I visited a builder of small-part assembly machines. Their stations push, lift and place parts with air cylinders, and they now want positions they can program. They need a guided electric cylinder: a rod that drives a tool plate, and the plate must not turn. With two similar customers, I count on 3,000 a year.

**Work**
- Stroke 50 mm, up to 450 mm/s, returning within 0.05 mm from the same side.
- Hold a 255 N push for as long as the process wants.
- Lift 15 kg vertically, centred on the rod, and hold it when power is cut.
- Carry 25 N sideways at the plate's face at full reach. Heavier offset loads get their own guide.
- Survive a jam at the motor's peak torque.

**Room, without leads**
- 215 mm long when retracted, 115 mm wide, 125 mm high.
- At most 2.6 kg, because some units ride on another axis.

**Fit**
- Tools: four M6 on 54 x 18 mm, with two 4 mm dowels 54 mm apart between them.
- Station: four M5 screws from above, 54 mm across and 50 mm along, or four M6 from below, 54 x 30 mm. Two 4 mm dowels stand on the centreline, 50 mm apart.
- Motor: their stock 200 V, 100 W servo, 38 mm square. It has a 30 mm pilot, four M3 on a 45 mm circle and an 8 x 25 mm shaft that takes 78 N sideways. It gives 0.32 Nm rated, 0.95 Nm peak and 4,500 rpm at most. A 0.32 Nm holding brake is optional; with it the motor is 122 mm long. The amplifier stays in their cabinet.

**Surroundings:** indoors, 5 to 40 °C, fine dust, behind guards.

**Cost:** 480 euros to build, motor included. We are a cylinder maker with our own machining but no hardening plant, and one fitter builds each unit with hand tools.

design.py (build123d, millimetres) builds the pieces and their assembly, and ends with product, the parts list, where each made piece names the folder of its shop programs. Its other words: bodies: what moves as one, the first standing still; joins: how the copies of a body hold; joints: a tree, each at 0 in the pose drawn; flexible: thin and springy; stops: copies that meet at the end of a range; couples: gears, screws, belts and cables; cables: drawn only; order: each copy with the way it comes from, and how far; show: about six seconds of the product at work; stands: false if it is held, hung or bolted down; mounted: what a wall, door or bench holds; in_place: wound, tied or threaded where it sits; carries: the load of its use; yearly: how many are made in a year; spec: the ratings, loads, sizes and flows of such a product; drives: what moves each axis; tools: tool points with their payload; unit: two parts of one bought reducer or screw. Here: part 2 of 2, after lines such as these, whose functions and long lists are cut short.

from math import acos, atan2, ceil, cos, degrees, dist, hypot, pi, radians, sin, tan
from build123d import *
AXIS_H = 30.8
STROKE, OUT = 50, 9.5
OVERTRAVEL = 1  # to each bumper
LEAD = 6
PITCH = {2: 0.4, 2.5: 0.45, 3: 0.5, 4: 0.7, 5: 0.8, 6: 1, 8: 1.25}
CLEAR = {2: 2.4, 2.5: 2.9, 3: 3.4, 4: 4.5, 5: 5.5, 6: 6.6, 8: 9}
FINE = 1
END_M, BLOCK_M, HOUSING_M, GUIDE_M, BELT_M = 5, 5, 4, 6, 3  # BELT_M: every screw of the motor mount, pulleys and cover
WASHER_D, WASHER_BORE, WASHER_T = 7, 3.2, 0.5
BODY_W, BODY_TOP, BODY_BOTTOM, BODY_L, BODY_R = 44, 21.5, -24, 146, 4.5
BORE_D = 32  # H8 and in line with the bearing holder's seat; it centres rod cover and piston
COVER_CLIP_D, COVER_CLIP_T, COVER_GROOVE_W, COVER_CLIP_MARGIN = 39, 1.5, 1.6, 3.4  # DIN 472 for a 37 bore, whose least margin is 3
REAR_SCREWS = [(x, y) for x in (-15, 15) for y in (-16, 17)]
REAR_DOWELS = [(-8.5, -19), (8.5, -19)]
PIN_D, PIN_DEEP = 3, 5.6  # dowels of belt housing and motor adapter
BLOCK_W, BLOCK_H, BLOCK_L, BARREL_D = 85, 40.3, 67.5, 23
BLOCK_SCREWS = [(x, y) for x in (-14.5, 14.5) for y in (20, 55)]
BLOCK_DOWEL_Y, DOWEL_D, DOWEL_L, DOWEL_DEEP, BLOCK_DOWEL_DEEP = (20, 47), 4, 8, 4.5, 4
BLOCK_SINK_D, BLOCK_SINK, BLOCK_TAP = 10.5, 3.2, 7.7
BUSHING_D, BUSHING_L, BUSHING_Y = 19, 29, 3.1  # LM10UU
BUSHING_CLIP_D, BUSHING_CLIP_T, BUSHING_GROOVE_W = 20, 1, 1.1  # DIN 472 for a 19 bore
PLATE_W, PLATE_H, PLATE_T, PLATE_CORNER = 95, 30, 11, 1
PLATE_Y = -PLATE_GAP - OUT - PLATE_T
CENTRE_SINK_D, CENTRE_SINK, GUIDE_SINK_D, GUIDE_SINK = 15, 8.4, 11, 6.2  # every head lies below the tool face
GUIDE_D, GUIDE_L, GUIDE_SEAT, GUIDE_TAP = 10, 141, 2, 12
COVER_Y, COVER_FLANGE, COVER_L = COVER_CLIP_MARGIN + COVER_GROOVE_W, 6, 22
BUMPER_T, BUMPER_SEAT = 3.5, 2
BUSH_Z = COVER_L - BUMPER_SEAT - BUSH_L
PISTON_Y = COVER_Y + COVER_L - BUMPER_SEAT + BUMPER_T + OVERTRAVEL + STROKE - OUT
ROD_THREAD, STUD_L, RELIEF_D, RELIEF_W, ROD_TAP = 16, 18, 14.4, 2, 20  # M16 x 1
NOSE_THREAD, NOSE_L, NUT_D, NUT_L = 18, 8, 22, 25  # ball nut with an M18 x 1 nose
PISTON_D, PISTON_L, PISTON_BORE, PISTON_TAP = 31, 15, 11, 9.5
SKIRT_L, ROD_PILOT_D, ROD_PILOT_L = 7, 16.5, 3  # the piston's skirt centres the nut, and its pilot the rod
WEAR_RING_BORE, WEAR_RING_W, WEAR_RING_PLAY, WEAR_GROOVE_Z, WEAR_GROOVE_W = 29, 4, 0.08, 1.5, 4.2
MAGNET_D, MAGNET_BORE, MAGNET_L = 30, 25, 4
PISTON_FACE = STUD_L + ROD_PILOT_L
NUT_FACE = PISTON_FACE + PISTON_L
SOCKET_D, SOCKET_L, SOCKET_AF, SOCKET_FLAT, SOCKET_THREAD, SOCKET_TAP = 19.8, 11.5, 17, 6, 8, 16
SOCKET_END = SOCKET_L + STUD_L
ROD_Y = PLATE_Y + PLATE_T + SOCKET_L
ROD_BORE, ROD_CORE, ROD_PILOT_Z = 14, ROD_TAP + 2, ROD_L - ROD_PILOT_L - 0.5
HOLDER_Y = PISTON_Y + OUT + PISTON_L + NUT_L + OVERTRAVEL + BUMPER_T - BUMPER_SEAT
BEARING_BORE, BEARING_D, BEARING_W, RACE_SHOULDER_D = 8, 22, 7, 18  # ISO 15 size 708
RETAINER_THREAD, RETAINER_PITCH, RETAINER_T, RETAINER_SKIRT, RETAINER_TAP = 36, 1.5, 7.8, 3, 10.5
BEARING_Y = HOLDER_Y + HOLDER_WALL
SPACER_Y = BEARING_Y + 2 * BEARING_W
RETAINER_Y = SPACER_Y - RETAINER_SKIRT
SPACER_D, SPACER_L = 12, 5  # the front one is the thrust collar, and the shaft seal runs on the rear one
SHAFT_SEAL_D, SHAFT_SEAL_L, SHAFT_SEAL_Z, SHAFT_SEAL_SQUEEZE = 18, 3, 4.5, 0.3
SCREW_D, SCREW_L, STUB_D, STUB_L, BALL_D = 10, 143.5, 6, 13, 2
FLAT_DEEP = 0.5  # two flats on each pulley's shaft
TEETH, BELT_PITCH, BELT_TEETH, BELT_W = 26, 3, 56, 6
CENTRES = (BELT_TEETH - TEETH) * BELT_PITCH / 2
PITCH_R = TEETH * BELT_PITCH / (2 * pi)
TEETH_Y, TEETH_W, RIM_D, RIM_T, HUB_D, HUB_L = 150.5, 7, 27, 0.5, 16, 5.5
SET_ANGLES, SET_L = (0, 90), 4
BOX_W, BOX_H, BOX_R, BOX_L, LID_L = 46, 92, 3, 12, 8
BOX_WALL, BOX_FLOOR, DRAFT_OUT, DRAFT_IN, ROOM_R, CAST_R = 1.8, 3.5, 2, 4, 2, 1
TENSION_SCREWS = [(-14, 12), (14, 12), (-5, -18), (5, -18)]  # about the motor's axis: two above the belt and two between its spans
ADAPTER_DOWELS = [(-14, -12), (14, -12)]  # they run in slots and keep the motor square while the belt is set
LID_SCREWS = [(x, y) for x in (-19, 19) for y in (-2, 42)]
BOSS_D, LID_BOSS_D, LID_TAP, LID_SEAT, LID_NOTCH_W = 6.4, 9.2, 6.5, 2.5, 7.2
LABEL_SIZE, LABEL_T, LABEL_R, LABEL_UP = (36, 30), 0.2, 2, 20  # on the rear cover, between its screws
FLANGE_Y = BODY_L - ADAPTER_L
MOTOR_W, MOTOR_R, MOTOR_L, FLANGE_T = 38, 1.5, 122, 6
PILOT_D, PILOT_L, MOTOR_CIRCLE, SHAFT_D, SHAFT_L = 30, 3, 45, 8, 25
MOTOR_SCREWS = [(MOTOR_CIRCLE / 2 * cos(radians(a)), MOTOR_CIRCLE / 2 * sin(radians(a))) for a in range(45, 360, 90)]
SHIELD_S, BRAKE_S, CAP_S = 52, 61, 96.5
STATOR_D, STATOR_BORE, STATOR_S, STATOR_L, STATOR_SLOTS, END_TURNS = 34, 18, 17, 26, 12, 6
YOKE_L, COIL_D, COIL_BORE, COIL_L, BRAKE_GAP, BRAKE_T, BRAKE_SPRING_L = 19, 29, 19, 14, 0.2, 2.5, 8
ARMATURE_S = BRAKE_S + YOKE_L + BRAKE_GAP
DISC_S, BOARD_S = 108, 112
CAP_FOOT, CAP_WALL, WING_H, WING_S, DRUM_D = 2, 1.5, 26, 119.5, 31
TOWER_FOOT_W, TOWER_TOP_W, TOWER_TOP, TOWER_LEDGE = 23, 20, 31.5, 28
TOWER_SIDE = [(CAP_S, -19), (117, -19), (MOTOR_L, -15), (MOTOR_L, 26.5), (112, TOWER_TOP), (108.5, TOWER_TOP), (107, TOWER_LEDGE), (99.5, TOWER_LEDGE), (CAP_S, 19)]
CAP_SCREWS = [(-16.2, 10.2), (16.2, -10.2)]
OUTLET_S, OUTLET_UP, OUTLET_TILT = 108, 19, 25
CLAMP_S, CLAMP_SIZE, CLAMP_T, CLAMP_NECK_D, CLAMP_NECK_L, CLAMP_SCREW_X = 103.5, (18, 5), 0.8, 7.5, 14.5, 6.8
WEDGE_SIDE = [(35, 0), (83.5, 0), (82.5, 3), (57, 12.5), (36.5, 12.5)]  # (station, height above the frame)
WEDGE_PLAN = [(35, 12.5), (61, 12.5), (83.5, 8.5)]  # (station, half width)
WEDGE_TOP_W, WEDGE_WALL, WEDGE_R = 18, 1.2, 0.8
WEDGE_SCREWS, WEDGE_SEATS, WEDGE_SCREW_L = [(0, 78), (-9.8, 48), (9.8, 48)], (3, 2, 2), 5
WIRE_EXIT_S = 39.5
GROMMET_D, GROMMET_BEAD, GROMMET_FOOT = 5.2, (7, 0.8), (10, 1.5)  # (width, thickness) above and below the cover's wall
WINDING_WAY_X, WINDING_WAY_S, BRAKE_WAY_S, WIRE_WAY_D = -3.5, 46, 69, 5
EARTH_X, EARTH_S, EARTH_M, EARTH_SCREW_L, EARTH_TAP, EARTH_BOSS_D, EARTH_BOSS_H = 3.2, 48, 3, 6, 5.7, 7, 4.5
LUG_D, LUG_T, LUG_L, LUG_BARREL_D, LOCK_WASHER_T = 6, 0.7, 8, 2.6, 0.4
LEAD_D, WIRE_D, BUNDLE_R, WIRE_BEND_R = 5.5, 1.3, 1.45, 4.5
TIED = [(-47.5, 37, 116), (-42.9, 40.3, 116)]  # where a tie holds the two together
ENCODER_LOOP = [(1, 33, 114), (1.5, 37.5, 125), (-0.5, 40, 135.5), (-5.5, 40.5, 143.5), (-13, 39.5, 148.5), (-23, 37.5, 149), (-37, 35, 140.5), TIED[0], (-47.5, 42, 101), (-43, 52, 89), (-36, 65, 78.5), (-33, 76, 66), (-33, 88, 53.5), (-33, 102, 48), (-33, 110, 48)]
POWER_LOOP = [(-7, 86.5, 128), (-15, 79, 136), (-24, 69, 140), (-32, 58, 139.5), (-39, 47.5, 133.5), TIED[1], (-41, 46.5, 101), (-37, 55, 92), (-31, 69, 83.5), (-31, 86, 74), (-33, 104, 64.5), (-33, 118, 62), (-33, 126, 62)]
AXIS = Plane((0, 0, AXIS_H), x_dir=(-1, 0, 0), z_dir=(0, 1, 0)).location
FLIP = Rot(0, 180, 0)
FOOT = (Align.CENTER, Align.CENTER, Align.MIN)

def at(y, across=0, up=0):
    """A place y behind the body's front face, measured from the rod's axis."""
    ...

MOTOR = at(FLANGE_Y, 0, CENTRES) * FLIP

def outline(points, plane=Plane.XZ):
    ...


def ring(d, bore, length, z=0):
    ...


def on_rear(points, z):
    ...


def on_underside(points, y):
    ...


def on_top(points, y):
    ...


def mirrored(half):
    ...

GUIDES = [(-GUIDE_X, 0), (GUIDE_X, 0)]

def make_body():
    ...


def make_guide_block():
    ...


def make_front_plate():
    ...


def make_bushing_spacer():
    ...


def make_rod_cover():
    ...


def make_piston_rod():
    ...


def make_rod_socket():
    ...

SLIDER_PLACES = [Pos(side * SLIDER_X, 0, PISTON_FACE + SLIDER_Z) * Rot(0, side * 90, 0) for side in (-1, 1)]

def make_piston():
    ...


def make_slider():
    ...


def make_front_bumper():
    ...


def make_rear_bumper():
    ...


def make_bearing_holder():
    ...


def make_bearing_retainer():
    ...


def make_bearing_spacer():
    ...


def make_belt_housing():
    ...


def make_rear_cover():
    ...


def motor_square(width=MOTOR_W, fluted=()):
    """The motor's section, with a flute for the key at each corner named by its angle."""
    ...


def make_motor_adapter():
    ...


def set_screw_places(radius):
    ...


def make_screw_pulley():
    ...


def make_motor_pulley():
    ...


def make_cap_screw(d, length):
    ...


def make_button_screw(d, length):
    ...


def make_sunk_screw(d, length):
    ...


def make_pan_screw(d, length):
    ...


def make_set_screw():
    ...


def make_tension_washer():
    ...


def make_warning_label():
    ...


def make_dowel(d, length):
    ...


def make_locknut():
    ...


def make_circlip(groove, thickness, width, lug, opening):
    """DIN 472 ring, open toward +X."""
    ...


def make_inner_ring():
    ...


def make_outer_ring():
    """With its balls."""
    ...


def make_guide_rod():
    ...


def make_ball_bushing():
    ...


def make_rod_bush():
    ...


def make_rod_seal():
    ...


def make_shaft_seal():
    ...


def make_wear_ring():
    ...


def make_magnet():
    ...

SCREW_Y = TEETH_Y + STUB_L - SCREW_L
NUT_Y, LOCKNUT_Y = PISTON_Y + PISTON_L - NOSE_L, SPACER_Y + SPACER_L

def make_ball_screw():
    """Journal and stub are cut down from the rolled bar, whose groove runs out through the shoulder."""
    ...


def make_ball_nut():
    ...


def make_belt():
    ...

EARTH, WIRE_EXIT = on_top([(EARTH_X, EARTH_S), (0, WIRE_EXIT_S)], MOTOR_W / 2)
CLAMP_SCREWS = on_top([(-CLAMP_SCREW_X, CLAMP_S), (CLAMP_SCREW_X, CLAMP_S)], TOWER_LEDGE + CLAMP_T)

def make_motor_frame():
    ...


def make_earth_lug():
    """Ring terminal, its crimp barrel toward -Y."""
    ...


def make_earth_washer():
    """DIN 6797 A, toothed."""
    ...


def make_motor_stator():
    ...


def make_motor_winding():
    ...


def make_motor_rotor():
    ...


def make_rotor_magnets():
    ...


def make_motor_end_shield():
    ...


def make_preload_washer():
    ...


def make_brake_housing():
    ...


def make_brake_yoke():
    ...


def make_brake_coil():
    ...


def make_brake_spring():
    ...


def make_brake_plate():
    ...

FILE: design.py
def make_brake_disc():
    return ring(STATOR_D - 3, SHAFT_D, BRAKE_T, ARMATURE_S + BRAKE_T)


def make_encoder_disc():
    with BuildPart() as disc:
        add(ring(10, STUB_D, DISC_S - CAP_S - 2, CAP_S + 2))
        add(ring(21, STUB_D, 1, DISC_S))
    return disc.part


OUTLET = Pos(0, OUTLET_UP, OUTLET_S) * Rot(-90 - OUTLET_TILT, 0, 0)


def make_encoder_board():
    """With its posts, chips and the lead's socket."""
    with BuildPart() as board:
        with BuildSketch(Plane.XY.offset(BOARD_S)):
            Circle(DRUM_D / 2 - CAP_WALL - 0.4)
            Rectangle(12, OUTLET_UP + 1, align=(Align.CENTER, Align.MIN))
        extrude(amount=1.2)
        with Locations((0, 0, CAP_S)):
            with PolarLocations(12.2, 4, 45):
                Cylinder(1.2, BOARD_S - CAP_S, align=FOOT)
        with Locations((0, -10, DISC_S - 3)):
            Box(6, 6, BOARD_S - DISC_S + 3, align=FOOT)
        add(ring(21.6, STUB_D, 2, DISC_S - 0.5), mode=Mode.SUBTRACT)
        for x, y, side in ((0, 0, 7), (-6, 8, 4), (6, 8, 4)):
            with Locations((x, y, BOARD_S)):
                Box(side, side, 2.4, align=FOOT)
        with Locations((0, OUTLET_UP - 2, BOARD_S)):
            Box(10, 6, BOARD_S - OUTLET_S, align=(Align.CENTER, Align.CENTER, Align.MAX))
        with Locations(OUTLET):
            Box(9, 6, 5, align=(Align.CENTER, Align.CENTER, Align.MAX))
    return board.part


SIDE_VIEW = Plane((0, 0, 0), x_dir=(0, 0, 1), z_dir=(-1, 0, 0))  # (station, height)


def cap_tower():
    with BuildPart() as tower:
        extrude(outline(TOWER_SIDE, SIDE_VIEW), MOTOR_W, both=True)
        flank = [(TOWER_FOOT_W / 2, -MOTOR_W / 2), (TOWER_TOP_W / 2, TOWER_TOP)]
        extrude(outline(mirrored(flank), Plane.XY), MOTOR_L, dir=(0, 0, 1), mode=Mode.INTERSECT)
        fillet(tower.edges().filter_by(lambda edge: edge.center().Z > CAP_S + 1), 1.5)
    return tower.part


def make_encoder_cap():
    with BuildPart() as cap:
        with BuildSketch(Plane.XY.offset(CAP_S)):
            RectangleRounded(MOTOR_W, WING_H, 2)
        extrude(amount=WING_S - CAP_S)
        fillet(cap.edges().group_by(Axis.Z)[-1], 0.8)
        extrude(Pos(0, 0, CAP_S) * motor_square(), CAP_FOOT)
        revolve(outline([(0, CAP_S), (DRUM_D / 2 + 2.5, CAP_S), (DRUM_D / 2 + 2, WING_S - 2), (DRUM_D / 2 + 0.5, WING_S + 0.3), (DRUM_D / 2 - 3, MOTOR_L - 0.3), (0, MOTOR_L - 0.3)]), Axis.Z)
        add(cap_tower())
        with BuildSketch(Plane.XY.offset(CAP_S)):
            Circle(DRUM_D / 2 - CAP_WALL)
        extrude(amount=WING_S - CAP_S, mode=Mode.SUBTRACT)
        with Locations((0, 0, CAP_S + 4)):
            Box(TOWER_TOP_W - CAP_WALL, OUTLET_UP + 5, WING_S - CAP_S - 4, align=(Align.CENTER, Align.MIN, Align.MIN), mode=Mode.SUBTRACT)
        with Locations(OUTLET):
            Cylinder(LEAD_D / 2 + 0.2, TOWER_TOP, align=FOOT, mode=Mode.SUBTRACT)
        with Locations(*on_rear(CAP_SCREWS, WING_S)):
            Hole(CLEAR[2] / 2)
        with Locations(*on_rear(MOTOR_SCREWS[::2], WING_S)):
            Hole(CLEAR[2.5] / 2)
        with Locations(*CLAMP_SCREWS):
            Hole(1, WEDGE_SCREW_L + 1)
    return cap.part


def make_lead_clamp():
    """Moulded onto the encoder's lead, and screwed to the cap's ledge."""
    with BuildPart() as clamp:
        with BuildSketch(*on_top([(0, CLAMP_S)], TOWER_LEDGE)):
            SlotOverall(*CLAMP_SIZE)
        extrude(amount=CLAMP_T)
        with Locations(OUTLET):
            Cylinder(CLAMP_NECK_D / 2, CLAMP_NECK_L, align=FOOT)
            Hole(LEAD_D / 2)
        add(cap_tower(), mode=Mode.SUBTRACT)
        with Locations(*CLAMP_SCREWS):
            Hole(CLEAR[2] / 2)
    return clamp.part


WEDGE_SCREW_PLACES = [place * Pos(0, 0, seat) for place, seat in zip(on_top(WEDGE_SCREWS, MOTOR_W / 2), WEDGE_SEATS)]


def wedge(wall=0):
    """The lead cover's body, or with a wall the room inside it."""
    floor, top, half = MOTOR_W / 2, WEDGE_SIDE[-1][1], WEDGE_PLAN[0][1]
    side = [(s + wall * (1 if k in (0, 4) else -7 * (k < 3)), floor + h + wall * (k == 2) - wall * (k > 2)) for k, (s, h) in enumerate(WEDGE_SIDE)]
    plan = [(w - 4.5 * wall, s) for s, w in WEDGE_PLAN]
    section = [(half, floor), (half, floor + 3), (WEDGE_TOP_W / 2, floor + top)]
    with BuildPart() as body:
        extrude(outline(side, SIDE_VIEW), MOTOR_W, both=True)
        extrude(outline(mirrored(plan)), MOTOR_W, both=True, mode=Mode.INTERSECT)
        extrude(outline(mirrored(section), Plane.XY), MOTOR_L, both=True, mode=Mode.INTERSECT)
    return body.part


def grommet_body():
    top = WEDGE_SIDE[-1][1]
    foot = top - WEDGE_WALL - GROMMET_FOOT[1]
    with BuildPart() as body:
        with Locations(WIRE_EXIT * Pos(0, 0, foot)):
            Cylinder(GROMMET_D / 2, top - foot, align=FOOT)
        for z, (width, thickness) in ((foot, GROMMET_FOOT), (top, GROMMET_BEAD)):
            with BuildSketch(WIRE_EXIT * Pos(0, 0, z)):
                SlotOverall(width, GROMMET_D + 0.4)
            extrude(amount=thickness)
    return body.part


def make_lead_grommet():
    """Strain relief, moulded onto the six wires; its foot passes a pull on them to the cover."""
    with BuildPart() as grommet:
        add(grommet_body())
        with Locations(WIRE_EXIT):
            with PolarLocations(BUNDLE_R, 6):
                Hole(WIRE_D / 2, TOWER_TOP)
    return grommet.part


def make_lead_cover():
    with BuildPart() as cover:
        add(wedge())
        fillet(cover.edges().filter_by(lambda edge: edge.center().Y > MOTOR_W / 2 + 0.5), WEDGE_R)
        with Locations(Pos(0, MOTOR_W / 2 + WEDGE_SIDE[-1][1], WIRE_EXIT_S - 3.4)):  # a lip backs the wires
            Box(9, 5, 1.4)
        add(wedge(WEDGE_WALL), mode=Mode.SUBTRACT)
        with Locations(*WEDGE_SCREW_PLACES):
            Cylinder(2.5, TOWER_TOP, align=FOOT, mode=Mode.SUBTRACT)
            Hole(1)
        with Locations(WIRE_EXIT):
            Hole(GROMMET_D / 2)
        add(grommet_body(), mode=Mode.SUBTRACT)
    return cover.part


def make_plug(columns, rows):
    """Crimp housing with a 4.2 mm grid and a key rib; the lead enters at z = 0."""
    grid, length = 4.2, 24
    with BuildPart() as plug:
        Box(columns * grid + 1.4, rows * grid + 1.4, length, align=FOOT)
        chamfer(plug.edges(), 0.5)
        with Locations((columns * grid / 2 + 1.2, 0, length / 2)):
            Box(2, 3.5, length / 2 - 2, align=FOOT)
        with Locations((0, 0, length)):
            with GridLocations(grid, grid, columns, rows):
                Hole(1.5, length / 3)
    return plug.part


def make_cable_tie(span, d):
    with BuildPart() as tie:
        with BuildSketch():
            SlotOverall(span + d + 1.6, d + 1.6)
            SlotOverall(span + d, d, mode=Mode.SUBTRACT)
        extrude(amount=1.25, both=True)
        with Locations(((span + d) / 2 + 2.4, 0)):
            Box(4, 3.6, 4)
    return tie.part


def make_lead_marker():
    return ring(LEAD_D + 2, LEAD_D + 0.6, 12, -6)


# Leads

def on_motor(x, up, station):
    return tuple((MOTOR * Pos(x, up, station)).position)


def cable(d, finish, points):
    points = [Vector(p) for p in points]
    legs = [(b - a).normalized() for a, b in zip(points, points[1:])]
    ways = [(a + b).normalized() for a, b in zip(legs[:1] + legs, legs + legs[-1:])]
    return {"d": d, "finish": finish, "through": [["frame", list(p), list(way)] for p, way in zip(points, ways)]}


def along(a, b, share, toward=(-1, 0, 0)):
    """A place between two points of a lead, its Z along the lead and its X as near to toward as can be."""
    way = (Vector(b) - Vector(a)).normalized()
    return Plane(Vector(a) + (Vector(b) - Vector(a)) * share, Vector(toward) - way * way.dot(Vector(toward)), way).location


WIRE_TIE = along((-0.5, 92, 113), POWER_LOOP[0], 0.45, (-1, -0.6, 0))
SLEEVE = along(POWER_LOOP[0], POWER_LOOP[1], 0, (-1, -0.6, 0))
LOOP_TIE = along(*TIED, 0.5, (0, 0, 1)) * Rot(0, 90, 0)


def wire(colour, angle, inside):
    """One of the six wires, from inside the motor to its place round the bundle in the sleeve."""
    x, s = BUNDLE_R * cos(radians(angle)), BUNDLE_R * sin(radians(angle))
    way = [on_motor(across + x, up, station + s) for across, up, station in (*inside, *THROUGH_GROMMET)]
    return cable(WIRE_D, colour + " plastic", way + [(place * Rot(0, 0, -30) * Pos(-x, s)).position for place in (WIRE_TIE, SLEEVE)])


BEND = [(WIRE_BEND_R * sin(radians(a)), WIRE_BEND_R * (1 - cos(radians(a)))) for a in range(0, 181, 30)]  # (ahead, aside)
THROUGH_GROMMET = [(0, up, WIRE_EXIT_S) for up in (29, 31.5, 34)]
UP_TO_GROMMET = [(-aside / 3, THROUGH_GROMMET[0][1] - ahead, WIRE_EXIT_S + aside) for ahead, aside in BEND[3:0:-1]]
FROM_WINDING = [(WINDING_WAY_X, STATOR_D / 2 - 1.5, WINDING_WAY_S + 1), (WINDING_WAY_X, 19, WINDING_WAY_S), (WINDING_WAY_X / 5, 24.5, WIRE_EXIT_S + 1.5)]
FROM_BRAKE = [*[(0, COIL_D / 2 + 2 * ahead, BRAKE_WAY_S - 2 * aside) for ahead, aside in BEND[:4]], *UP_TO_GROMMET]
FROM_LUG = [(EARTH_X + BUNDLE_R - aside, 25, EARTH_S + LUG_L + ahead) for ahead, aside in BEND] + [(WINDING_WAY_X, 24.5, EARTH_S + 2), *UP_TO_GROMMET]  # a slack loop, so that earth is the last to part
ENCODER_START = [tuple((MOTOR * OUTLET * Pos(0, 0, z)).position) for z in (0, 10, CLAMP_NECK_L)]

if __name__ == "__main__":
    guide_rod, bushing, bushing_spacer, slider = make_guide_rod(), make_ball_bushing(), make_bushing_spacer(), make_slider()
    inner_ring, outer_ring, bearing_spacer, brake_plate = make_inner_ring(), make_outer_ring(), make_bearing_spacer(), make_brake_plate()
    bushing_clip = make_circlip(BUSHING_CLIP_D, BUSHING_CLIP_T, 2.2, 3.4, 50)
    guide_screw, housing_screw = make_cap_screw(GUIDE_M, 12), make_sunk_screw(HOUSING_M, 10)
    motor_screw, tension_screw, cover_screw = make_cap_screw(BELT_M, 12), make_cap_screw(BELT_M, 10), make_cap_screw(BELT_M, 8)
    block_screw, set_screw, washer = make_button_screw(BLOCK_M, 10), make_set_screw(), make_tension_washer()
    block_dowel, small_dowel = make_dowel(DOWEL_D, DOWEL_L), make_dowel(PIN_D, DOWEL_L)
    cap_screw, foot_screw, wedge_screw = make_pan_screw(2, 25), make_pan_screw(2.5, 6), make_pan_screw(2, WEDGE_SCREW_L)
    motor_pulley_place = at(TEETH_Y + TEETH_W, 0, CENTRES) * FLIP
    assembly = Compound(children=[
        at(0) * make_guide_block(),  # Guide block-1
        at(0) * make_body(),  # Body-1
        *[AXIS * place * block_screw for place in on_underside(BLOCK_SCREWS, BLOCK_SINK - AXIS_H)],  # Block screw
        *[AXIS * place * block_dowel for place in on_underside([(0, y) for y in BLOCK_DOWEL_Y], BODY_BOTTOM + DOWEL_DEEP)],  # Block dowel
        *[at(y, x) * bushing for y in (BUSHING_Y, BLOCK_L - BUSHING_Y - BUSHING_L) for x, _ in GUIDES],  # Ball bushing
        *[at(BUSHING_Y + BUSHING_L, x) * bushing_spacer for x, _ in GUIDES],  # Bushing spacer
        *[at(y, x) * Rot(0, 0, -90) * bushing_clip for y in (BUSHING_Y - BUSHING_CLIP_T, BLOCK_L - BUSHING_Y) for x, _ in GUIDES],  # Bushing circlip
        at(COVER_Y) * make_rod_cover(),  # Rod cover-1
        at(COVER_Y) * make_rod_seal(),  # Rod seal-1
        at(COVER_Y + BUSH_Z) * make_rod_bush(),  # Rod bush-1
        at(COVER_Y + COVER_L - BUMPER_SEAT) * make_front_bumper(),  # Front bumper-1
        at(COVER_Y - COVER_CLIP_T) * Rot(0, 0, -115) * make_circlip(COVER_CLIP_D, COVER_CLIP_T, 3.6, 5, 36),  # Cover circlip-1
        at(PLATE_Y) * make_front_plate(),  # Front plate-1
        at(PLATE_Y + CENTRE_SINK) * FLIP * make_cap_screw(SOCKET_THREAD, 16),  # Centre screw-1
        *[at(PLATE_Y + GUIDE_SINK, x) * FLIP * guide_screw for x, _ in GUIDES],  # Guide screw
        *[at(PLATE_Y + PLATE_T - GUIDE_SEAT, x) * guide_rod for x, _ in GUIDES],  # Guide rod
        at(PLATE_Y + PLATE_T) * make_rod_socket(),  # Rod socket-1
        at(ROD_Y) * make_piston_rod(),  # Piston rod-1
        at(PISTON_Y - PISTON_FACE) * make_piston(),  # Piston-1
        *[at(PISTON_Y - PISTON_FACE) * place * slider for place in SLIDER_PLACES],  # Slider
        at(PISTON_Y + WEAR_GROOVE_Z) * make_wear_ring(),  # Wear ring-1
        at(PISTON_Y + PISTON_L + SKIRT_L - MAGNET_L) * make_magnet(),  # Magnet-1
        at(NUT_Y) * make_ball_nut(),  # Ball nut-1
        at(SCREW_Y) * make_ball_screw(),  # Ball screw-1
        at(HOLDER_Y) * make_bearing_holder(),  # Bearing holder-1
        at(HOLDER_Y + BUMPER_SEAT) * FLIP * make_rear_bumper(),  # Rear bumper-1
        *[at(BEARING_Y + k * BEARING_W) * outer_ring for k in range(2)],  # Screw bearing outer
        *[at(BEARING_Y + k * BEARING_W) * inner_ring for k in range(2)],  # Screw bearing inner
        at(RETAINER_Y) * make_bearing_retainer(),  # Bearing retainer-1
        at(RETAINER_Y + SHAFT_SEAL_Z) * make_shaft_seal(),  # Shaft seal-1
        *[at(y) * bearing_spacer for y in (BEARING_Y - SPACER_L, SPACER_Y)],  # Bearing spacer
        at(LOCKNUT_Y) * make_locknut(),  # Locknut-1
        at(BODY_L) * make_belt_housing(),  # Belt housing-1
        *[at(BODY_L - PIN_DEEP, x, up) * small_dowel for x, up in REAR_DOWELS],  # Housing dowel
        *[at(BODY_L + BOX_FLOOR, x, up) * housing_screw for x, up in REAR_SCREWS],  # Housing screw
        at(BODY_L + BOX_L) * make_rear_cover(),  # Rear cover-1
        *[at(BODY_L + BOX_L + LID_SEAT, x, up) * cover_screw for x, up in LID_SCREWS],  # Cover screw
        at(BODY_L + BOX_L + LID_L, 0, LABEL_UP) * make_warning_label(),  # Warning label-1
        at(TEETH_Y) * make_screw_pulley(),  # Screw pulley-1
        motor_pulley_place * make_motor_pulley(),  # Motor pulley-1
        *[at(TEETH_Y) * place * set_screw for place in set_screw_places(STUB_D / 2 - FLAT_DEEP + SET_L)],  # Set screw
        *[motor_pulley_place * place * set_screw for place in set_screw_places(SHAFT_D / 2 - FLAT_DEEP + SET_L)],  # Set screw
        at(TEETH_Y + (TEETH_W - BELT_W) / 2) * make_belt(),  # Belt-1
        at(FLANGE_Y, 0, CENTRES) * make_motor_adapter(),  # Motor adapter-1
        *[at(BODY_L - PIN_DEEP, x, CENTRES + up) * small_dowel for x, up in ADAPTER_DOWELS],  # Adapter dowel
        *[at(BODY_L + BOX_FLOOR, x, CENTRES + up) * washer for x, up in TENSION_SCREWS],  # Tension washer
        *[at(BODY_L + BOX_FLOOR + WASHER_T, x, CENTRES + up) * tension_screw for x, up in TENSION_SCREWS],  # Tension screw
        *[MOTOR * place * motor_screw for place in on_rear(MOTOR_SCREWS, FLANGE_T)],  # Flange screw
        MOTOR * make_motor_frame(),  # Motor frame-1
        MOTOR * make_motor_stator(),  # Motor stator-1
        MOTOR * make_motor_winding(),  # Motor winding-1
        MOTOR * make_motor_rotor(),  # Motor rotor-1
        MOTOR * make_rotor_magnets(),  # Rotor magnets-1
        *[MOTOR * Pos(0, 0, s) * outer_ring for s in (0, SHIELD_S)],  # Motor bearing outer
        *[MOTOR * Pos(0, 0, s) * inner_ring for s in (0, SHIELD_S)],  # Motor bearing inner
        MOTOR * make_preload_washer(),  # Preload washer-1
        MOTOR * make_motor_end_shield(),  # Motor end shield-1
        MOTOR * make_brake_housing(),  # Brake housing-1
        MOTOR * make_brake_yoke(),  # Brake yoke-1
        MOTOR * make_brake_coil(),  # Brake coil-1
        MOTOR * make_brake_spring(),  # Brake spring-1
        *[MOTOR * Pos(0, 0, ARMATURE_S + k * BRAKE_T) * brake_plate for k in (0, 2)],  # Brake plate
        MOTOR * make_brake_disc(),  # Brake disc-1
        MOTOR * make_encoder_disc(),  # Encoder disc-1
        MOTOR * make_encoder_board(),  # Encoder board-1
        MOTOR * make_encoder_cap(),  # Encoder cap-1
        *[MOTOR * place * cap_screw for place in on_rear(CAP_SCREWS, WING_S)],  # Cap screw
        *[MOTOR * place * foot_screw for place in on_rear(MOTOR_SCREWS[::2], CAP_S + CAP_FOOT)],  # Cap foot screw
        MOTOR * make_lead_clamp(),  # Lead clamp-1
        *[MOTOR * place * wedge_screw for place in CLAMP_SCREWS],  # Lead clamp screw
        MOTOR * EARTH * Pos(0, 0, EARTH_BOSS_H) * make_earth_lug(),  # Earth lug-1
        MOTOR * EARTH * Pos(0, 0, EARTH_BOSS_H + LUG_T) * make_earth_washer(),  # Earth washer-1
        MOTOR * EARTH * Pos(0, 0, EARTH_BOSS_H + LUG_T + LOCK_WASHER_T) * make_pan_screw(EARTH_M, EARTH_SCREW_L),  # Earth screw-1
        MOTOR * make_lead_grommet(),  # Lead grommet-1
        MOTOR * make_lead_cover(),  # Lead cover-1
        *[MOTOR * place * wedge_screw for place in WEDGE_SCREW_PLACES],  # Lead cover screw
        along(*POWER_LOOP[-2:], 1) * make_plug(3, 2),  # Power plug-1
        along(*ENCODER_LOOP[-2:], 1) * make_plug(3, 3),  # Encoder plug-1
        along(*ENCODER_LOOP[2:4], 0.75) * make_lead_marker(),  # Lead marker-1
        LOOP_TIE * make_cable_tie(dist(*TIED), LEAD_D),  # Loop tie-1
        WIRE_TIE * make_cable_tie(0.1, 4.2),  # Wire tie-1
    ])


def copies(name, count):
    return [f"{name}-{k + 1}" for k in range(count)]


def made(name, material, finish, **more):
    return {name: {"folder": name.lower().replace(" ", "_"), "material": material, "finish": finish, **more}}


def thread(male, d, pitch, start, end, x=0, y=0):
    return {"male": male, "d": d, "pitch": pitch, "from": [x, y, start], "to": [x, y, end]}


def bought_pulley(bore, grams):
    holes = [{"male": False, "d": BELT_M, "pitch": PITCH[BELT_M], "from": list(a.position), "to": list(b.position)} for a, b in zip(set_screw_places(HUB_D / 2), set_screw_places(bore / 2))]
    name = f"timing pulley {TEETH}-{BELT_PITCH}GT-{BELT_W}, one flange, bore {bore} H7, hub tapped 2 x M{BELT_M}"
    return {"bought": name, "material": "aluminium", "finish": ANODISED, "grams": grams, "threads": holes}


def put(what, way=None, travel=0):
    return {"put": [what] if isinstance(what, str) else what, **({"from": list(way), "travel": travel} if way else {})}


SERVO = "AC servo motor 38 mm, 200 V 100 W, 0.32 Nm, with 24 V brake, encoder and leads"
BALL_SCREW = "ball screw 10 x 6 C7, rolled, with machined end and M18 x 1 nose nut"
THRUST_BEARING = "angular contact ball bearing 708A, 8 x 22 x 7"  # a matched pair, back to back; drawn without cage and contact angle
ANODISED = "aluminium"  # clear anodised
MOTOR_GREY = "#dad6d1 paint"
PAINT, BLACK = "#d2d4d8 paint", "#2b2b2d plastic"
SERVO_PARTS = {  # count, material, finish, grams each
    "Motor frame": (1, "aluminium", MOTOR_GREY, 72), "Motor stator": (1, "steel", "steel", 88), "Motor winding": (1, "copper", "copper", 66),
    "Motor rotor": (1, "steel", "steel", 76), "Rotor magnets": (1, "neodymium", "nickel", 18),
    "Motor bearing outer": (2, "steel", "steel", 9), "Motor bearing inner": (2, "steel", "steel", 3), "Preload washer": (1, "spring steel", "blackened steel", 0.4),
    "Motor end shield": (1, "aluminium", MOTOR_GREY, 25), "Brake housing": (1, "aluminium", MOTOR_GREY, 66), "Brake yoke": (1, "steel", "zinc steel", 77),
    "Brake coil": (1, "copper", "copper", 32), "Brake spring": (1, "spring steel", "steel", 2), "Brake plate": (2, "steel", "zinc steel", 16),
    "Brake disc": (1, "phenolic laminate", "brown plastic", 5), "Encoder disc": (1, "aluminium", "chrome", 2), "Encoder board": (1, "FR4", "green plastic", 4),
    "Encoder cap": (1, "PBT-GF30", BLACK, 20), "Cap screw": (2, "steel", "blackened steel", 0.7), "Cap foot screw": (2, "steel", "blackened steel", 0.5),
    "Lead cover": (1, "PBT-GF30", BLACK, 7), "Lead cover screw": (3, "steel", "blackened steel", 0.2),
    "Lead grommet": (1, "rubber NBR", "black rubber", 0.2), "Lead clamp": (1, "PVC", BLACK, 0.3), "Lead clamp screw": (2, "steel", "blackened steel", 0.2),
    "Earth screw": (1, "steel", "zinc steel", 0.7), "Earth lug": (1, "copper", "nickel", 0.3), "Earth washer": (1, "spring steel", "zinc steel", 0.05),
    "Encoder plug": (1, "PA6", "white plastic", 6),
    "Power plug": (1, "PA6", "white plastic", 5),
}
LOCKED = [
    ("Ball nut-1", "Piston-1"), ("Piston rod-1", "Piston-1"), ("Rod socket-1", "Piston rod-1"), ("Centre screw-1", "Rod socket-1"), ("Locknut-1", "Ball screw-1"),
    *zip(copies("Guide screw", 2), copies("Guide rod", 2)), ("Bearing retainer-1", "Body-1"),
    *zip(copies("Set screw", 4), 2 * ["Screw pulley-1"] + 2 * ["Motor pulley-1"]),
]
FRONT, REAR, UP, DOWN = (0, -1, 0), (0, 1, 0), (0, 0, 1), (0, 0, -1)
RATED_NM, PEAK_NM, TOP_RPM, EFFICIENCY, PUSH_N, SIDE_N = 0.32, 0.95, 4500, 0.8, 255, 25
NEWTONS_PER_NM = 2000 * pi * EFFICIENCY / LEAD
RATED_N, PEAK_N = int(RATED_NM * NEWTONS_PER_NM), int(PEAK_NM * NEWTONS_PER_NM)
BELT_PULL_N = ceil(1000 * PEAK_NM / PITCH_R)  # on each shaft at peak torque; the motor's takes 78 N
BELT_SET_N = 45  # on both spans together, set cold: the belt tightens as its housing warms
RETRACTED, EXTENDED = -OUT, STROKE - OUT

product = {
    "name": "Guided-rod electric cylinder",
    "yearly": 3000,
    "pieces": {
        **made("Body", "aluminium 6063-T6", ANODISED, threads=[thread(False, RETAINER_THREAD, RETAINER_PITCH, BODY_L, BODY_L - RETAINER_TAP)]),
        **made("Guide block", "aluminium 6063-T6", ANODISED),
        **made("Front plate", "aluminium 6061-T6", ANODISED),
        **made("Bushing spacer", "aluminium 6061-T6", "aluminium"),
        **made("Rod cover", "aluminium 6061-T6", ANODISED),
        **made("Piston rod", "stainless steel 304", "chrome", threads=[thread(False, ROD_THREAD, FINE, 0, ROD_TAP), thread(False, ROD_THREAD, FINE, ROD_PILOT_Z, ROD_PILOT_Z - ROD_TAP)]),
        **made("Rod socket", "free-cutting steel 11SMnPb30", "nickel", threads=[thread(True, ROD_THREAD, FINE, SOCKET_END, SOCKET_L + RELIEF_W), thread(False, SOCKET_THREAD, PITCH[SOCKET_THREAD], 0, SOCKET_TAP)]),
        **made("Piston", "aluminium 6061-T6", "aluminium", threads=[thread(True, ROD_THREAD, FINE, 0, STUD_L - RELIEF_W), thread(False, NOSE_THREAD, FINE, NUT_FACE, NUT_FACE - PISTON_TAP)]),
        **made("Slider", "acetal (POM)", "white plastic"),
        **made("Front bumper", "TPU", "#d9b35c plastic"),
        **made("Rear bumper", "TPU", "#d9b35c plastic"),
        **made("Bearing holder", "aluminium 6061-T6", "aluminium"),
        **made("Bearing retainer", "free-cutting steel 11SMnPb30", "blackened steel", threads=[thread(True, RETAINER_THREAD, RETAINER_PITCH, 0, RETAINER_T)]),
        **made("Bearing spacer", "free-cutting steel 11SMnPb30", "blackened steel"),
        **made("Belt housing", "aluminium A380", PAINT),
        **made("Rear cover", "aluminium A380", PAINT),
        **made("Motor adapter", "aluminium 6061-T6", ANODISED),
        **{name: {"bought": SERVO, "material": material, "finish": finish, "grams": grams} for name, (_, material, finish, grams) in SERVO_PARTS.items()},
        "Ball screw": {"bought": BALL_SCREW, "material": "steel", "finish": "steel", "grams": 70, "threads": [thread(True, BEARING_BORE, FINE, SCREW_L - STUB_L, LOCKNUT_Y - SCREW_Y - 2)]},
        "Ball nut": {"bought": BALL_SCREW, "material": "steel", "finish": "steel", "grams": 58, "threads": [thread(True, NOSE_THREAD, FINE, 0, NOSE_L - RELIEF_W)]},
        "Screw bearing outer": {"bought": THRUST_BEARING, "material": "steel", "finish": "steel", "grams": 9},
        "Screw bearing inner": {"bought": THRUST_BEARING, "material": "steel", "finish": "steel", "grams": 3},
        "Screw pulley": bought_pulley(STUB_D, 11),
        "Motor pulley": bought_pulley(SHAFT_D, 10),
        "Guide rod": {"bought": f"linear shaft {GUIDE_D} g6 x {GUIDE_L}, hardened, ground and hard-chromed, one end tapped M{GUIDE_M}", "material": "steel", "finish": "chrome", "grams": 84, "threads": [thread(False, GUIDE_M, PITCH[GUIDE_M], 0, GUIDE_TAP)]},
        "Ball bushing": {"bought": "linear ball bushing LM10UU, 10 x 19 x 29", "material": "steel", "finish": "blackened steel", "grams": 30},
        "Rod bush": {"bought": "plain bush ISO 3547, PTFE-lined, 20 x 23 x 15", "material": "phosphor bronze", "finish": "bronze", "grams": 12},
        "Rod seal": {"bought": "rod wiper seal, metal-cased, 20 x 26 x 4", "material": "rubber NBR", "finish": "black rubber", "grams": 1},
        "Cover circlip": {"bought": "circlip DIN 472 37 x 1.5", "material": "spring steel", "finish": "blackened steel", "grams": 4, "flexible": True},
        "Bushing circlip": {"bought": "circlip DIN 472 19 x 1", "material": "spring steel", "finish": "blackened steel", "grams": 0.8, "flexible": True},
        "Shaft seal": {"bought": f"rotary shaft seal, springless, {SPACER_D} x {SHAFT_SEAL_D} x {SHAFT_SEAL_L}", "material": "rubber NBR", "finish": "black rubber", "grams": 0.9},
        "Wear ring": {"bought": f"piston guide ring, slit, {BORE_D} x {WEAR_RING_BORE} x {WEAR_RING_W}", "material": "acetal (POM)", "finish": "white plastic", "grams": 0.8, "flexible": True},
        "Magnet": {"bought": f"bonded NdFeB ring magnet {MAGNET_D} x {MAGNET_BORE} x {MAGNET_L}, Br 0.5 T, magnetised axially", "material": "neodymium", "finish": "dark grey plastic", "grams": 4},
        "Belt": {"bought": f"toothed belt {BELT_TEETH * BELT_PITCH}-{BELT_PITCH}GT-{BELT_W}, glass cord", "material": "rubber CR", "finish": "black rubber", "grams": 3},
        "Lead marker": {"bought": "cable marker tag, wrap-around, for 5.5 mm", "material": "PVC", "finish": "#efe6e2 plastic", "grams": 0.2},
        "Warning label": {"bought": "self-adhesive warning label 36 x 30, printed: Vertical load can fall. Lower or prop it before work inside the guards or on the belt.", "material": "PVC", "finish": "#f0c419 plastic", "grams": 0.3},
        "Loop tie": {"bought": "cable tie 2.5 mm", "material": "PA6", "finish": BLACK, "grams": 0.2, "flexible": True},
        "Wire tie": {"bought": "cable tie 2.5 mm, short", "material": "PA6", "finish": BLACK, "grams": 0.1, "flexible": True},
        "Centre screw": {"bought": "ISO4762 M8x16", "finish": "nickel"},
        "Guide screw": {"bought": "ISO4762 M6x12", "finish": "nickel"},
        "Block screw": {"bought": "ISO7380 M5x10"},
        "Housing screw": {"bought": "ISO10642 M4x10"},
        "Flange screw": {"bought": "ISO4762 M3x12", "finish": "nickel"},
        "Tension screw": {"bought": "ISO4762 M3x10"},
        "Tension washer": {"bought": "ISO7089 M3"},
        "Cover screw": {"bought": "ISO4762 M3x8"},
        "Set screw": {"bought": "ISO4026 M3x4"},
        "Locknut": {"bought": "ISO4035 M8x1"},
        "Block dowel": {"bought": "ISO2338 4x8"},
        "Housing dowel": {"bought": "ISO2338 3x8"},
        "Adapter dowel": {"bought": "ISO2338 3x8"},
    },
    "bodies": {
        "frame": ["Guide block-1"],
        "rod": ["Front plate-1", "Centre screw-1", *copies("Guide screw", 2), *copies("Guide rod", 2), "Rod socket-1", "Piston rod-1", "Piston-1", "Wear ring-1", *copies("Slider", 2), "Magnet-1", "Ball nut-1"],
        "screw": ["Ball screw-1", *copies("Screw bearing inner", 2), *copies("Bearing spacer", 2), "Locknut-1", "Screw pulley-1", "Set screw-1", "Set screw-2"],
        "rotor": ["Motor rotor-1", "Rotor magnets-1", *copies("Motor bearing inner", 2), "Brake disc-1", "Encoder disc-1", "Motor pulley-1", "Set screw-3", "Set screw-4"],
    },
    "joins": [
        ["Rod bush-1", "Rod cover-1", "press"], ["Rod seal-1", "Rod cover-1", "press"], ["Shaft seal-1", "Bearing retainer-1", "press"],  # sold oversize, drawn as fitted
        *[[pin, "Body-1", "press"] for pin in copies("Block dowel", 2) + copies("Housing dowel", 2)],  # m6 in H7, a light drive fit; the blind holes and the mating piece keep them in
        *[[pin, "Motor adapter-1", "press"] for pin in copies("Adapter dowel", 2)],
        ["Front bumper-1", "Rod cover-1", "snap"], ["Rear bumper-1", "Bearing holder-1", "snap"], ["Wear ring-1", "Piston-1", "snap"], ["Magnet-1", "Piston-1", "glue"],
        ["Warning label-1", "Rear cover-1", "glue"],
        *[[*pair, "glue"] for pair in LOCKED],  # screwed with medium thread locker, and undone with a tool
        ["Cover circlip-1", "Body-1", "snap"], *[[clip, "Guide block-1", "snap"] for clip in copies("Bushing circlip", 4)],
    ],
    "joints": [
        {"name": "stroke", "type": "slide", "on": "frame", "moves": "rod", "at": [0, 0, AXIS_H], "axis": FRONT, "range": [RETRACTED - OVERTRAVEL, EXTENDED + OVERTRAVEL]},  # bumper to bumper; the controller keeps to the stroke
        {"name": "screw", "type": "hinge", "on": "frame", "moves": "screw", "at": [0, BEARING_Y + BEARING_W, AXIS_H], "axis": REAR},
        {"name": "rotor", "type": "hinge", "on": "frame", "moves": "rotor", "at": [0, FLANGE_Y - BEARING_W / 2, AXIS_H + CENTRES], "axis": REAR},
    ],

    "stops": [
        {"joint": "stroke", "at": RETRACTED - OVERTRAVEL, "between": ["Ball nut-1", "Rear bumper-1"]},
        {"joint": "stroke", "at": EXTENDED + OVERTRAVEL, "between": ["Piston-1", "Front bumper-1"]},
    ],
    "couples": [
        {"follows": "screw", "drive": "stroke", "ratio": 360 / LEAD, "between": ["Ball screw-1", "Ball nut-1"], "unit": True},  # the power flows the other way, from rotor to screw to rod
        {"follows": "rotor", "drive": "screw", "between": ["Motor pulley-1", "Screw pulley-1"], "belt": "Belt-1"},
    ],
    "drives": [{"joint": "stroke", "by": ["Motor stator-1", "Motor rotor-1"], "rated": RATED_N, "peak": PEAK_N, "speed": TOP_RPM * LEAD / 60, "brake": True}],
    "tools": [{"on": "Front plate-1", "at": [0, PLATE_Y, AXIS_H], "payload_kg": 15}],  # lifted along the rod, or carried by a guide of the host's
    # Supply rails, all from the servo amplifier in the host's cabinet:
    #   200 V three-phase, 1.1 A rated and 4 A peak: power plug, sleeved lead, red, white and black wires of 0.5 mm2, motor winding
    #   protective earth: power plug, sleeved lead, green wire, ring lug under a toothed washer and an M3 screw on the motor frame's bare boss
    #   24 V, 0.3 A from the amplifier's brake output: power plug, sleeved lead, two cream wires, brake coil
    #   5 V, 0.1 A and the serial pair of the encoder input: nine-pole encoder plug, four-core screened lead, socket on the encoder board; the screen has a pole of its own, to the amplifier's ground
    # The host's stop button opens the amplifier's two torque-off channels and the brake's 24 V, so that the brake's spring holds the rod.
    # The amplifier's fuses, current limit and overload trip protect leads and winding. The host ties both plugs to its frame.
    "cables": [
        cable(LEAD_D, "black rubber", ENCODER_START + ENCODER_LOOP),
        cable(LEAD_D, "black rubber", POWER_LOOP),
        *[wire(colour, angle, FROM_WINDING) for colour, angle in (("white", 0), ("red", 300), ("black", 240))],
        wire("green", 180, FROM_LUG),
        *[wire("#f0e2d0", angle, FROM_BRAKE) for angle in (60, 120)],
    ],
    "order": [
        put("Body-1"),
        {"group": "screw", "steps": [
            put(["Ball screw-1", "Ball nut-1"]), put("Bearing spacer-1", REAR, 50),
            {"group": "holder", "steps": [put("Bearing holder-1"), put("Rear bumper-1", FRONT, 10)]},
            put("@holder", REAR, 50),
            *[put([f"Screw bearing outer-{k}", f"Screw bearing inner-{k}"], REAR, 45) for k in (1, 2)],
            {"group": "piston", "steps": [put("Piston-1"), put("Magnet-1", REAR, 10), put("Wear ring-1", FRONT, 30)]},
            put("@piston", FRONT, 80), put("Piston rod-1", FRONT, 60), put("Rod socket-1", FRONT, 20),
            put("Slider-1", (1, 0, 0), 10), put("Slider-2", (-1, 0, 0), 10),
        ]},
        put("@screw", REAR, 180),
        {"group": "retainer", "steps": [put("Bearing retainer-1"), put("Shaft seal-1", REAR, 10)]},
        put("@retainer", REAR, 30),  # 10 Nm, which clamps with about 2 kN
        put("Bearing spacer-2", REAR, 30), put("Locknut-1", REAR, 30),
        {"group": "rod cover", "steps": [put("Rod cover-1"), put("Rod bush-1", REAR, 25), put("Rod seal-1", FRONT, 10), put("Front bumper-1", REAR, 10)]},
        put("@rod cover", FRONT, 60), put("Cover circlip-1", FRONT, 35),
        put(copies("Housing dowel", 2), REAR, 30), put("Belt housing-1", REAR, 30), put(copies("Housing screw", 4), REAR, 30),
        {"group": "motor", "steps": [
            put([copy for name, (count, *_) in SERVO_PARTS.items() for copy in copies(name, count)]),
            {"put": ["Lead marker-1"], "in_place": "wound"}, {"put": ["Loop tie-1", "Wire tie-1"], "in_place": "tied"},
            put("Motor pulley-1", REAR, 25),  # a stepped pusher that stops on the shaft's end sets it in the belt's plane
            *[put(f"Set screw-{k}", Plane(MOTOR * place).z_dir, 15) for k, place in zip((3, 4), set_screw_places(0))],
            {"group": "adapter", "steps": [put("Motor adapter-1"), put(copies("Adapter dowel", 2), REAR, 10)]},
            put("@adapter", REAR, 30),
            *[{"put": [screw], "path": [[0, -15, 0], [0, 0, up]]} for screw, (_, up) in zip(copies("Flange screw", 4), MOTOR_SCREWS)],  # laid into the flutes; a straight ball-end driver reaches each, leaning 8 degrees outward
        ]},
        put("@motor", FRONT, 20), put(copies("Tension washer", 4), REAR, 20), put(copies("Tension screw", 4), REAR, 25),  # tightened only once the belt is on and a strap round the adapter pulls it up with BELT_SET_N over the motor's weight
        put("Belt-1", REAR, 20), put("Screw pulley-1", REAR, 20),
        *[put(f"Set screw-{k}", Plane(AXIS * place).z_dir, 15) for k, place in zip((1, 2), set_screw_places(0))],
        put("Rear cover-1", REAR, 20), put(copies("Cover screw", 4), REAR, 20), put("Warning label-1", REAR, 10),
        {"group": "guide", "steps": [
            put("Guide block-1"), put(["Bushing circlip-3", "Bushing circlip-4"], REAR, 10), put(["Ball bushing-3", "Ball bushing-4"], FRONT, 70),
            put(copies("Bushing spacer", 2), FRONT, 40), put(copies("Ball bushing", 2), FRONT, 40), put(copies("Bushing circlip", 2), FRONT, 10),
        ]},
        put(copies("Block dowel", 2), DOWN, 10), put("@guide", DOWN, 45), put(copies("Block screw", 4), DOWN, 20),
        {"group": "plate", "steps": [put("Front plate-1"), put(copies("Guide rod", 2), REAR, 10), put(copies("Guide screw", 2), FRONT, 25)]},
        put("@plate", FRONT, 150), put("Centre screw-1", FRONT, 30),
    ],
    "show": [
        {"move": {"stroke": RETRACTED}, "seconds": 0.8},
        {"move": {"stroke": EXTENDED - 10}, "seconds": 1.2},  # approach
        {"move": {"stroke": EXTENDED}, "seconds": 1.6, "steady": True},  # push
        {"move": {"stroke": RETRACTED}, "seconds": 1.6},
        {"move": {"stroke": 0}, "seconds": 0.8},
    ],
    "stands": False,
    "mounted": ["Guide block-1"],  # inside the host's guard: the gap behind the plate can pinch
    "carries": [{"on": ["Front plate-1"], "newtons": PUSH_N, "way": REAR}],
    "spec": {
        "grams": 2100, "volts": 200, "watts": 100,  # the mass is an estimate for this frame with a brake motor
        "loads": [
            *[{"on": "Front plate-1", "newtons": newtons, "way": way, "at": [0, PLATE_Y, AXIS_H]} for newtons, way in ((PEAK_N, REAR), (PEAK_N, FRONT), (SIDE_N, DOWN))],
            *[{"on": wheel, "newtons": BELT_PULL_N, "way": way, "at": [0, TEETH_Y + TEETH_W / 2, AXIS_H + up]} for wheel, way, up in (("Screw pulley-1", UP, 0), ("Motor pulley-1", DOWN, CENTRES))],
        ],
        "mates": [["Front plate-1", "M6"], ["Guide block-1", "M6"], ["Body-1", "M5"]],
    },
}
